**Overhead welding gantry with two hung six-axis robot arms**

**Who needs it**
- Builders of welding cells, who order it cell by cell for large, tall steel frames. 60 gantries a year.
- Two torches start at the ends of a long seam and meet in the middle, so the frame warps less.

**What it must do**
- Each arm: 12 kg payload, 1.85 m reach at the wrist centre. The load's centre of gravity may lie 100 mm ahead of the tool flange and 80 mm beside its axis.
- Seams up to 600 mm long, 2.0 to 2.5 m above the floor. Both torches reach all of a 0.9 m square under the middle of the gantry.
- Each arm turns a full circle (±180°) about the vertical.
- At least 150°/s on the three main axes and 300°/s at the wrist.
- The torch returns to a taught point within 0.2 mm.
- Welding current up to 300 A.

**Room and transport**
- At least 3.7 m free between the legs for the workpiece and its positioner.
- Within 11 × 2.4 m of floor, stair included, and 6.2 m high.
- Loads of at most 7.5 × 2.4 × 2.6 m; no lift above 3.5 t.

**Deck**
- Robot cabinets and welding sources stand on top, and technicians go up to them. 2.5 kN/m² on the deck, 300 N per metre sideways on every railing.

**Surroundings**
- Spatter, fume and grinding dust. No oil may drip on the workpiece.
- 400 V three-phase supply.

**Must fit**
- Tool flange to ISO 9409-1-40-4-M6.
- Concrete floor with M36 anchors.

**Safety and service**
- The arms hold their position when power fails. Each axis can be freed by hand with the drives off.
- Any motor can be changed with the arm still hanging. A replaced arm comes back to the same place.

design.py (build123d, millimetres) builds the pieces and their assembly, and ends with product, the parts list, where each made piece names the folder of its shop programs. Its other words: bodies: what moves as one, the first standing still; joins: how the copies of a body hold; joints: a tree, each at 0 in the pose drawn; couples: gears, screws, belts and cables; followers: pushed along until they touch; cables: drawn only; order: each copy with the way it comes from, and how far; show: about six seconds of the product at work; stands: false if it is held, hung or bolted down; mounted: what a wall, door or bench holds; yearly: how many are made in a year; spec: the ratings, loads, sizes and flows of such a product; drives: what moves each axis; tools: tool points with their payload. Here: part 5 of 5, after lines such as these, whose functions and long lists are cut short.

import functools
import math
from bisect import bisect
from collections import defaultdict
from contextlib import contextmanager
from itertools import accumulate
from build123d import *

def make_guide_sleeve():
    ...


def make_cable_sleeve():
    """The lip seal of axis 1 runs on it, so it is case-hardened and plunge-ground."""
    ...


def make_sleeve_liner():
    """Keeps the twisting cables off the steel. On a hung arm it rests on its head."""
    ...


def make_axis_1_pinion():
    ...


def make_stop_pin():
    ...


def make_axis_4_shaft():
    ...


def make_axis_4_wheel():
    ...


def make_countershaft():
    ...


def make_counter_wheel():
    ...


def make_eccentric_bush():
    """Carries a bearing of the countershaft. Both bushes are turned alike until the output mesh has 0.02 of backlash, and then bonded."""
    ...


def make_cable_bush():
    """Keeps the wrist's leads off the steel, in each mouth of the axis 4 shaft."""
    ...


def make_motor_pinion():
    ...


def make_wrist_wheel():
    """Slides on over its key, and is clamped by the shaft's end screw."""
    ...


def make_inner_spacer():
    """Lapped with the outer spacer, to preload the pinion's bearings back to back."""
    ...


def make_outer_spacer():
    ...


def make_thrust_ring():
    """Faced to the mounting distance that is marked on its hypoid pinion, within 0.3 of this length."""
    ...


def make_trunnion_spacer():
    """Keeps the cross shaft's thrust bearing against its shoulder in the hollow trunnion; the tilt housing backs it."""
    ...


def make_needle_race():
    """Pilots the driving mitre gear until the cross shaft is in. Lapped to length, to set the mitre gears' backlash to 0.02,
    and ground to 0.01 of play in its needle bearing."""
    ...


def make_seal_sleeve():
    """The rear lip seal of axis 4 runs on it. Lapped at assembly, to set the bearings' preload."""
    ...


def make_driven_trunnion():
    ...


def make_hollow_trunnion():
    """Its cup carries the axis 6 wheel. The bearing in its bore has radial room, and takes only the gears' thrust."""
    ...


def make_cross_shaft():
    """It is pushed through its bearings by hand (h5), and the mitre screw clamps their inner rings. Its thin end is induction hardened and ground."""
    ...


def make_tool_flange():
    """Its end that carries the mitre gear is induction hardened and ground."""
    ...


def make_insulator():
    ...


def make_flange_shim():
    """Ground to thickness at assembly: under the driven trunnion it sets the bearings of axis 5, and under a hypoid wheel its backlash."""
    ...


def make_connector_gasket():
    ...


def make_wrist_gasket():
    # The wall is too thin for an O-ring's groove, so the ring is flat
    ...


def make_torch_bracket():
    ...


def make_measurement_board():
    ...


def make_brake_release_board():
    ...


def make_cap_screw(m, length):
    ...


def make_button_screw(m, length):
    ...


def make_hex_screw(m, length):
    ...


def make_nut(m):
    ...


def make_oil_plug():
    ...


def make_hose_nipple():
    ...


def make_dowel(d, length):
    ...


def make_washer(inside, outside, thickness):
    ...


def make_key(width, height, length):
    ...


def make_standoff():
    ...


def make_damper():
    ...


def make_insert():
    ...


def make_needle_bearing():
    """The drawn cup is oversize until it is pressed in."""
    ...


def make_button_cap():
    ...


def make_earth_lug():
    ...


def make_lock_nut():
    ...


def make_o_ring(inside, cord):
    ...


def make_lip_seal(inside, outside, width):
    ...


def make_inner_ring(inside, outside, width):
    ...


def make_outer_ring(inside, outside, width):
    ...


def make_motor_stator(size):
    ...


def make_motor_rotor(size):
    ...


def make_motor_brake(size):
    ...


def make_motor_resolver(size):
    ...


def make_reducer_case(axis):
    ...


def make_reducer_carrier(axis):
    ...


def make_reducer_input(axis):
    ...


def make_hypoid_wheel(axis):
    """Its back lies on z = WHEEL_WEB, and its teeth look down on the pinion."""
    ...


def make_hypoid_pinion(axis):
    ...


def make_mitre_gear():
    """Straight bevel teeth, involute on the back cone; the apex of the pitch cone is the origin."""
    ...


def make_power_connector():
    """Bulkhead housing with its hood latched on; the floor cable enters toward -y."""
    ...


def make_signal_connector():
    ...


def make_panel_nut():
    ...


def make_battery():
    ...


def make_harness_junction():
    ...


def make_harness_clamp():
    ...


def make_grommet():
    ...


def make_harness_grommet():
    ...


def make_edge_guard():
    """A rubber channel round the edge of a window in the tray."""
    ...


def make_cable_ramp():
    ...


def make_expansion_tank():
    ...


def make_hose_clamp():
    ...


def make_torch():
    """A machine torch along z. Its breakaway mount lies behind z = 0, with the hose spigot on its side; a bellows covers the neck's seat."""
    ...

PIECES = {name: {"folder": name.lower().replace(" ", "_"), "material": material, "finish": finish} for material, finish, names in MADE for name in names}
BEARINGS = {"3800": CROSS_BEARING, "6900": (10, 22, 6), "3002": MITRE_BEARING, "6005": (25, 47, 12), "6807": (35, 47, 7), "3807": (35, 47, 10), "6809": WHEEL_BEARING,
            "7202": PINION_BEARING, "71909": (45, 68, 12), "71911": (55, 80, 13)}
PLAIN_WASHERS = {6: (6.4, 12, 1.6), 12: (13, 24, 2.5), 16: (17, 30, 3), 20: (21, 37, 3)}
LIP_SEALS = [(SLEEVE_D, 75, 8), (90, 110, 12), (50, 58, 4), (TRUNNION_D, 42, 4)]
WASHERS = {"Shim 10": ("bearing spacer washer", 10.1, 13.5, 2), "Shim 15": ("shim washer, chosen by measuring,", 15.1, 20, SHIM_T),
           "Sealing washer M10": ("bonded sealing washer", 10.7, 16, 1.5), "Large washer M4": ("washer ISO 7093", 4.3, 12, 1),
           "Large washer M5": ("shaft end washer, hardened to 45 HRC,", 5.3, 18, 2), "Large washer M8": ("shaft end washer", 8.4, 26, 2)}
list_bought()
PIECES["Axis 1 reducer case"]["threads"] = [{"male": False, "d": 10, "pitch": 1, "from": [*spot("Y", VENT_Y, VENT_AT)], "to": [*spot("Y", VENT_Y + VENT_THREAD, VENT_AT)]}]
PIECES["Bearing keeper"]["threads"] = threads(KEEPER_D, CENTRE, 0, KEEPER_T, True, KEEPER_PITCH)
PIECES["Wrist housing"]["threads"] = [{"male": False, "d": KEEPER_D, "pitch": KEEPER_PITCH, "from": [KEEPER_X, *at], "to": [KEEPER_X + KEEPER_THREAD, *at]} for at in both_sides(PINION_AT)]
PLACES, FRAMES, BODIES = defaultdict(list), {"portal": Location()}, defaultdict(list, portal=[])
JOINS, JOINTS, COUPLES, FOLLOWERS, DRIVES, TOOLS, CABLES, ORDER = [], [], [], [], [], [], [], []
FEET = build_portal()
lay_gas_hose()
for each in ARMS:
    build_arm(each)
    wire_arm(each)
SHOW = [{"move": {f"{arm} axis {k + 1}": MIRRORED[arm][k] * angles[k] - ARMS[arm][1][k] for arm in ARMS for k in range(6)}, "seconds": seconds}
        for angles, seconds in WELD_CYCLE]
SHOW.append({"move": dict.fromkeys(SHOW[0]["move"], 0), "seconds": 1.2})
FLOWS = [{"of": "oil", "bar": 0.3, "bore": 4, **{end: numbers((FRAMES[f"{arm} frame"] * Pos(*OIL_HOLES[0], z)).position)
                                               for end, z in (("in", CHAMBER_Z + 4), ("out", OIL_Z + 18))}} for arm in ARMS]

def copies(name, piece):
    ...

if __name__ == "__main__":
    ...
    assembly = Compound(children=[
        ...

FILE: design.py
        *copies("Axis 1 pinion", make_axis_1_pinion()),  # Axis 1 pinion
        *copies("Axis 4 wheel", make_axis_4_wheel()),  # Axis 4 wheel
        *copies("Countershaft", make_countershaft()),  # Countershaft
        *copies("Counter wheel", make_counter_wheel()),  # Counter wheel
        *copies("Motor pinion", make_motor_pinion()),  # Motor pinion
        *copies("Wrist wheel", make_wrist_wheel()),  # Wrist wheel
        *copies("Axis 4 shaft", make_axis_4_shaft()),  # Axis 4 shaft
        *copies("Driven trunnion", make_driven_trunnion()),  # Driven trunnion
        *copies("Hollow trunnion", make_hollow_trunnion()),  # Hollow trunnion
        *copies("Cross shaft", make_cross_shaft()),  # Cross shaft
        *copies("Tool flange", make_tool_flange()),  # Tool flange
        *copies("Stop pin", make_stop_pin()),  # Stop pin
        *copies("Guide sleeve", make_guide_sleeve()),  # Guide sleeve
        *copies("Cable sleeve", make_cable_sleeve()),  # Cable sleeve
        *copies("Inner spacer", make_inner_spacer()),  # Inner spacer
        *copies("Outer spacer", make_outer_spacer()),  # Outer spacer
        *copies("Thrust ring", make_thrust_ring()),  # Thrust ring
        *copies("Trunnion spacer", make_trunnion_spacer()),  # Trunnion spacer
        *copies("Eccentric bush", make_eccentric_bush()),  # Eccentric bush
        *copies("Needle race", make_needle_race()),  # Needle race
        *copies("Seal sleeve", make_seal_sleeve()),  # Seal sleeve
        *copies("Torch bracket", make_torch_bracket()),  # Torch bracket
        *copies("Flange shim", make_flange_shim()),  # Flange shim
        *copies("Insulator", make_insulator()),  # Insulator
        *copies("Sleeve liner", make_sleeve_liner()),  # Sleeve liner
        *copies("Cable bush", make_cable_bush()),  # Cable bush
        *copies("Connector gasket", make_connector_gasket()),  # Connector gasket
        *copies("Wrist gasket", make_wrist_gasket()),  # Wrist gasket
        *copies("Measurement board", make_measurement_board()),  # Measurement board
        *copies("Brake release board", make_brake_release_board()),  # Brake release board
        *copies("Large motor stator", make_motor_stator("Large")),  # Large motor stator
        *copies("Large motor rotor", make_motor_rotor("Large")),  # Large motor rotor
        *copies("Large motor brake", make_motor_brake("Large")),  # Large motor brake
        *copies("Large motor resolver", make_motor_resolver("Large")),  # Large motor resolver
        *copies("Medium motor stator", make_motor_stator("Medium")),  # Medium motor stator
        *copies("Medium motor rotor", make_motor_rotor("Medium")),  # Medium motor rotor
        *copies("Medium motor brake", make_motor_brake("Medium")),  # Medium motor brake
        *copies("Medium motor resolver", make_motor_resolver("Medium")),  # Medium motor resolver
        *copies("Small motor stator", make_motor_stator("Small")),  # Small motor stator
        *copies("Small motor rotor", make_motor_rotor("Small")),  # Small motor rotor
        *copies("Small motor brake", make_motor_brake("Small")),  # Small motor brake
        *copies("Small motor resolver", make_motor_resolver("Small")),  # Small motor resolver
        *copies("Axis 1 reducer case", make_reducer_case(1)),  # Axis 1 reducer case
        *copies("Axis 1 reducer carrier", make_reducer_carrier(1)),  # Axis 1 reducer carrier
        *copies("Axis 1 reducer input", make_reducer_input(1)),  # Axis 1 reducer input
        *copies("Axis 2 reducer case", make_reducer_case(2)),  # Axis 2 reducer case
        *copies("Axis 2 reducer carrier", make_reducer_carrier(2)),  # Axis 2 reducer carrier
        *copies("Axis 2 reducer input", make_reducer_input(2)),  # Axis 2 reducer input
        *copies("Axis 3 reducer case", make_reducer_case(3)),  # Axis 3 reducer case
        *copies("Axis 3 reducer carrier", make_reducer_carrier(3)),  # Axis 3 reducer carrier
        *copies("Axis 3 reducer input", make_reducer_input(3)),  # Axis 3 reducer input
        *copies("Axis 5 hypoid wheel", make_hypoid_wheel(5)),  # Axis 5 hypoid wheel
        *copies("Axis 5 hypoid pinion", make_hypoid_pinion(5)),  # Axis 5 hypoid pinion
        *copies("Axis 6 hypoid wheel", make_hypoid_wheel(6)),  # Axis 6 hypoid wheel
        *copies("Axis 6 hypoid pinion", make_hypoid_pinion(6)),  # Axis 6 hypoid pinion
        *copies("Bearing 3800 inner", make_inner_ring(*BEARINGS["3800"])),  # Bearing 3800 inner
        *copies("Bearing 3800 outer", make_outer_ring(*BEARINGS["3800"])),  # Bearing 3800 outer
        *copies("Bearing 6900 inner", make_inner_ring(*BEARINGS["6900"])),  # Bearing 6900 inner
        *copies("Bearing 6900 outer", make_outer_ring(*BEARINGS["6900"])),  # Bearing 6900 outer
        *copies("Bearing 3002 inner", make_inner_ring(*BEARINGS["3002"])),  # Bearing 3002 inner
        *copies("Bearing 3002 outer", make_outer_ring(*BEARINGS["3002"])),  # Bearing 3002 outer
        *copies("Bearing 6005 inner", make_inner_ring(*BEARINGS["6005"])),  # Bearing 6005 inner
        *copies("Bearing 6005 outer", make_outer_ring(*BEARINGS["6005"])),  # Bearing 6005 outer
        *copies("Bearing 6807 inner", make_inner_ring(*BEARINGS["6807"])),  # Bearing 6807 inner
        *copies("Bearing 6807 outer", make_outer_ring(*BEARINGS["6807"])),  # Bearing 6807 outer
        *copies("Bearing 3807 inner", make_inner_ring(*BEARINGS["3807"])),  # Bearing 3807 inner
        *copies("Bearing 3807 outer", make_outer_ring(*BEARINGS["3807"])),  # Bearing 3807 outer
        *copies("Bearing 6809 inner", make_inner_ring(*BEARINGS["6809"])),  # Bearing 6809 inner
        *copies("Bearing 6809 outer", make_outer_ring(*BEARINGS["6809"])),  # Bearing 6809 outer
        *copies("Bearing 7202 inner", make_inner_ring(*BEARINGS["7202"])),  # Bearing 7202 inner
        *copies("Bearing 7202 outer", make_outer_ring(*BEARINGS["7202"])),  # Bearing 7202 outer
        *copies("Bearing 71909 inner", make_inner_ring(*BEARINGS["71909"])),  # Bearing 71909 inner
        *copies("Bearing 71909 outer", make_outer_ring(*BEARINGS["71909"])),  # Bearing 71909 outer
        *copies("Bearing 71911 inner", make_inner_ring(*BEARINGS["71911"])),  # Bearing 71911 inner
        *copies("Bearing 71911 outer", make_outer_ring(*BEARINGS["71911"])),  # Bearing 71911 outer
        *copies("Lip seal 60", make_lip_seal(*LIP_SEALS[0])),  # Lip seal 60
        *copies("Lip seal 90", make_lip_seal(*LIP_SEALS[1])),  # Lip seal 90
        *copies("Lip seal 50", make_lip_seal(*LIP_SEALS[2])),  # Lip seal 50
        *copies("Lip seal 35", make_lip_seal(*LIP_SEALS[3])),  # Lip seal 35
        *copies("O-ring 70", make_o_ring(70, 2)),  # O-ring 70
        *copies("O-ring 112", make_o_ring(112, 2.5)),  # O-ring 112
        *copies("O-ring 97", make_o_ring(97, 2)),  # O-ring 97
        *copies("O-ring 42", make_o_ring(42, 1.5)),  # O-ring 42
        *copies("O-ring 265", make_o_ring(265, 3)),  # O-ring 265
        *copies("O-ring 200", make_o_ring(200, 2)),  # O-ring 200
        *copies("O-ring 148", make_o_ring(148, 2)),  # O-ring 148
        *copies("Shim 10", make_washer(*WASHERS["Shim 10"][1:])),  # Shim 10
        *copies("Shim 15", make_washer(*WASHERS["Shim 15"][1:])),  # Shim 15
        *copies("Sealing washer M10", make_washer(*WASHERS["Sealing washer M10"][1:])),  # Sealing washer M10
        *copies("Large washer M4", make_washer(*WASHERS["Large washer M4"][1:])),  # Large washer M4
        *copies("Large washer M5", make_washer(*WASHERS["Large washer M5"][1:])),  # Large washer M5
        *copies("Large washer M8", make_washer(*WASHERS["Large washer M8"][1:])),  # Large washer M8
        *copies("Key 8", make_key(8, 7, 20)),  # Key 8
        *copies("Key 4", make_key(4, 4, 10)),  # Key 4
        *copies("Key 3", make_key(3, 3, 8)),  # Key 3
        *copies("Dowel 4", make_dowel(4, 12)),  # Dowel 4
        *copies("Dowel 6", make_dowel(6, 14)),  # Dowel 6
        *copies("Dowel 10", make_dowel(10, 45)),  # Dowel 10
        *copies("Washer M6", make_washer(*PLAIN_WASHERS[6])),  # Washer M6
        *copies("Washer M12", make_washer(*PLAIN_WASHERS[12])),  # Washer M12
        *copies("Washer M16", make_washer(*PLAIN_WASHERS[16])),  # Washer M16
        *copies("Washer M20", make_washer(*PLAIN_WASHERS[20])),  # Washer M20
        *copies("Nut M20", make_nut(20)),  # Nut M20
        *copies("Mitre gear", make_mitre_gear()),  # Mitre gear
        *copies("Needle bearing", make_needle_bearing()),  # Needle bearing
        *copies("Standoff", make_standoff()),  # Standoff
        *copies("Damper", make_damper()),  # Damper
        *copies("Insert M6", make_insert()),  # Insert M6
        *copies("Edge guard", make_edge_guard()),  # Edge guard
        *copies("Cable ramp", make_cable_ramp()),  # Cable ramp
        *copies("Button cap", make_button_cap()),  # Button cap
        *copies("Earth lug", make_earth_lug()),  # Earth lug
        *copies("Harness grommet", make_harness_grommet()),  # Harness grommet
        *copies("Lock nut", make_lock_nut()),  # Lock nut
        *copies("Oil plug", make_oil_plug()),  # Oil plug
        *copies("Hose nipple", make_hose_nipple()),  # Hose nipple
        *copies("Expansion tank", make_expansion_tank()),  # Expansion tank
        *copies("Power connector", make_power_connector()),  # Power connector
        *copies("Signal connector", make_signal_connector()),  # Signal connector
        *copies("Panel nut", make_panel_nut()),  # Panel nut
        *copies("Battery", make_battery()),  # Battery
        *copies("Harness junction", make_harness_junction()),  # Harness junction
        *copies("Harness clamp", make_harness_clamp()),  # Harness clamp
        *copies("Grommet", make_grommet()),  # Grommet
        *copies("Hose clamp", make_hose_clamp()),  # Hose clamp
        *copies("Torch", make_torch()),  # Torch
        *copies("Button screw M4x8", make_button_screw(4, 8)),  # Button screw M4x8
        *copies("Button screw M4x10", make_button_screw(4, 10)),  # Button screw M4x10
        *copies("Button screw M5x6", make_button_screw(5, 6)),  # Button screw M5x6
        *copies("Button screw M5x10", make_button_screw(5, 10)),  # Button screw M5x10
        *copies("Button screw M5x12", make_button_screw(5, 12)),  # Button screw M5x12
        *copies("Button screw M6x12", make_button_screw(6, 12)),  # Button screw M6x12
        *copies("Button screw M6x16", make_button_screw(6, 16)),  # Button screw M6x16
        *copies("Button screw M6x30", make_button_screw(6, 30)),  # Button screw M6x30
        *copies("Button screw M8x16", make_button_screw(8, 16)),  # Button screw M8x16
        *copies("Cap screw M3x6", make_cap_screw(3, 6)),  # Cap screw M3x6
        *copies("Cap screw M4x8", make_cap_screw(4, 8)),  # Cap screw M4x8
        *copies("Cap screw M4x10", make_cap_screw(4, 10)),  # Cap screw M4x10
        *copies("Cap screw M4x12", make_cap_screw(4, 12)),  # Cap screw M4x12
        *copies("Cap screw M4x16", make_cap_screw(4, 16)),  # Cap screw M4x16
        *copies("Cap screw M4x30", make_cap_screw(4, 30)),  # Cap screw M4x30
        *copies("Cap screw M4x40", make_cap_screw(4, 40)),  # Cap screw M4x40
        *copies("Cap screw M5x12", make_cap_screw(5, 12)),  # Cap screw M5x12
        *copies("Cap screw M5x20", make_cap_screw(5, 20)),  # Cap screw M5x20
        *copies("Cap screw M6x8", make_cap_screw(6, 8)),  # Cap screw M6x8
        *copies("Cap screw M6x12", make_cap_screw(6, 12)),  # Cap screw M6x12
        *copies("Cap screw M6x16", make_cap_screw(6, 16)),  # Cap screw M6x16
        *copies("Cap screw M6x20", make_cap_screw(6, 20)),  # Cap screw M6x20
        *copies("Cap screw M6x25", make_cap_screw(6, 25)),  # Cap screw M6x25
        *copies("Cap screw M6x30", make_cap_screw(6, 30)),  # Cap screw M6x30
        *copies("Cap screw M8x16", make_cap_screw(8, 16)),  # Cap screw M8x16
        *copies("Cap screw M8x25", make_cap_screw(8, 25)),  # Cap screw M8x25
        *copies("Cap screw M8x35", make_cap_screw(8, 35)),  # Cap screw M8x35
        *copies("Cap screw M10x40", make_cap_screw(10, 40)),  # Cap screw M10x40
        *copies("Cap screw M10x50", make_cap_screw(10, 50)),  # Cap screw M10x50
        *copies("Cap screw M12x35", make_cap_screw(12, 35)),  # Cap screw M12x35
        *copies("Cap screw M12x40", make_cap_screw(12, 40)),  # Cap screw M12x40
        *copies("Cap screw M16x30", make_cap_screw(16, 30)),  # Cap screw M16x30
        *copies("Cap screw M16x60", make_cap_screw(16, 60)),  # Cap screw M16x60
        *copies("Hex screw M12x30", make_hex_screw(12, 30)),  # Hex screw M12x30
        *copies("Hex screw M20x80", make_hex_screw(20, 80)),  # Hex screw M20x80
    ])

product = {
    "name": "Welding gantry with two hung six-axis arms",
    "yearly": 60,  # cells made to order
    "pieces": PIECES,
    "bodies": BODIES,
    "joins": JOINS,  # "glue" is anaerobic retaining compound, which lets go when it is heated
    # The ranges are the bare arm's. In the cell the controller keeps each arm off the deck and the other arm,
    # keeps the torch off the forearm, and turns the wrist no further than the torch hose allows
    "joints": JOINTS,
    "couples": COUPLES,
    "followers": FOLLOWERS,
    "drives": sorted(DRIVES, key=lambda d: d["joint"]),
    "tools": TOOLS,
    # Rails of each arm, all from its controller cabinet on the deck, which fuses them and is left out:
    #   six drive outputs, 400 V three-phase: 9 A (25 A peak, two contacts a phase) for axes 1 and 2, 3 A (9 A) for 3, 1.2 A (3.6 A) for 4 to 6; floor cable 18, power connector
    #   RELEASE, 24 V 3.3 A for the brake coils, through both safety contactors; floor cable 18, power connector, brake release board J1
    #   SERVICE, 24 V for the release buttons, through a key switch that is off while the arm works; the same way
    #   24 V 0.5 A for the measurement board; floor cable 9, signal connector, J1. Without it a 7.2 V battery on J2 pulses the resolvers and counts on
    # Motor 1, motor 2: drive outputs 1 and 2, a lead of 8 each from the power connector. Their brakes: D1 and D2, J2 and J3, looped into the same leads.
    # Motors 3 to 6: drive outputs 3 to 6, the power trunk of 12 to the junction, then a lead of 6 each. Their brakes: D3 to D6, J4, the same way.
    # Resolvers 1 and 2: measurement board J3 and J4, a lead of 5 each. Resolvers 3 to 6: J5, the signal trunk of 8, then a lead of 4 each.
    # Thermistors: in series through the resolver leads and J1 to the controller. Earth: a lead to the base, and a core of each power lead to the motor's case.
    # Stop buttons and gate switches work on the cabinet, whose contactors cut the drives and the brakes' current; the brakes close by spring.
    # Torch: 350 A, wire and gas through its hose from the welding source and wire feeder on the deck; the insulator keeps that current out of the wrist.
    # Collision switch of the torch: 24 V, normally closed, two cores of the same hose to the cabinet's stop circuit.
    # Floor cables and hoses end inside the trays; their run on to the cabinets and welding sources is left out
    # The brake leads of motors 1 and 2 and of the trunk end at the power connector, where they enter those cables
    "cables": CABLES,
    "order": ORDER,
    "show": SHOW,
    "stands": False,
    "mounted": FEET,  # four M36 anchors hold each foot, and one takes the portal's earth; they and the cell's fence are not drawn
    "spec": {"grams": 2 * 284_000 + 7_200_000, "volts": 400, "watts": 2 * 3400, "flows": FLOWS},  # two arms of 284 kg; the portal's mass is an estimate
}
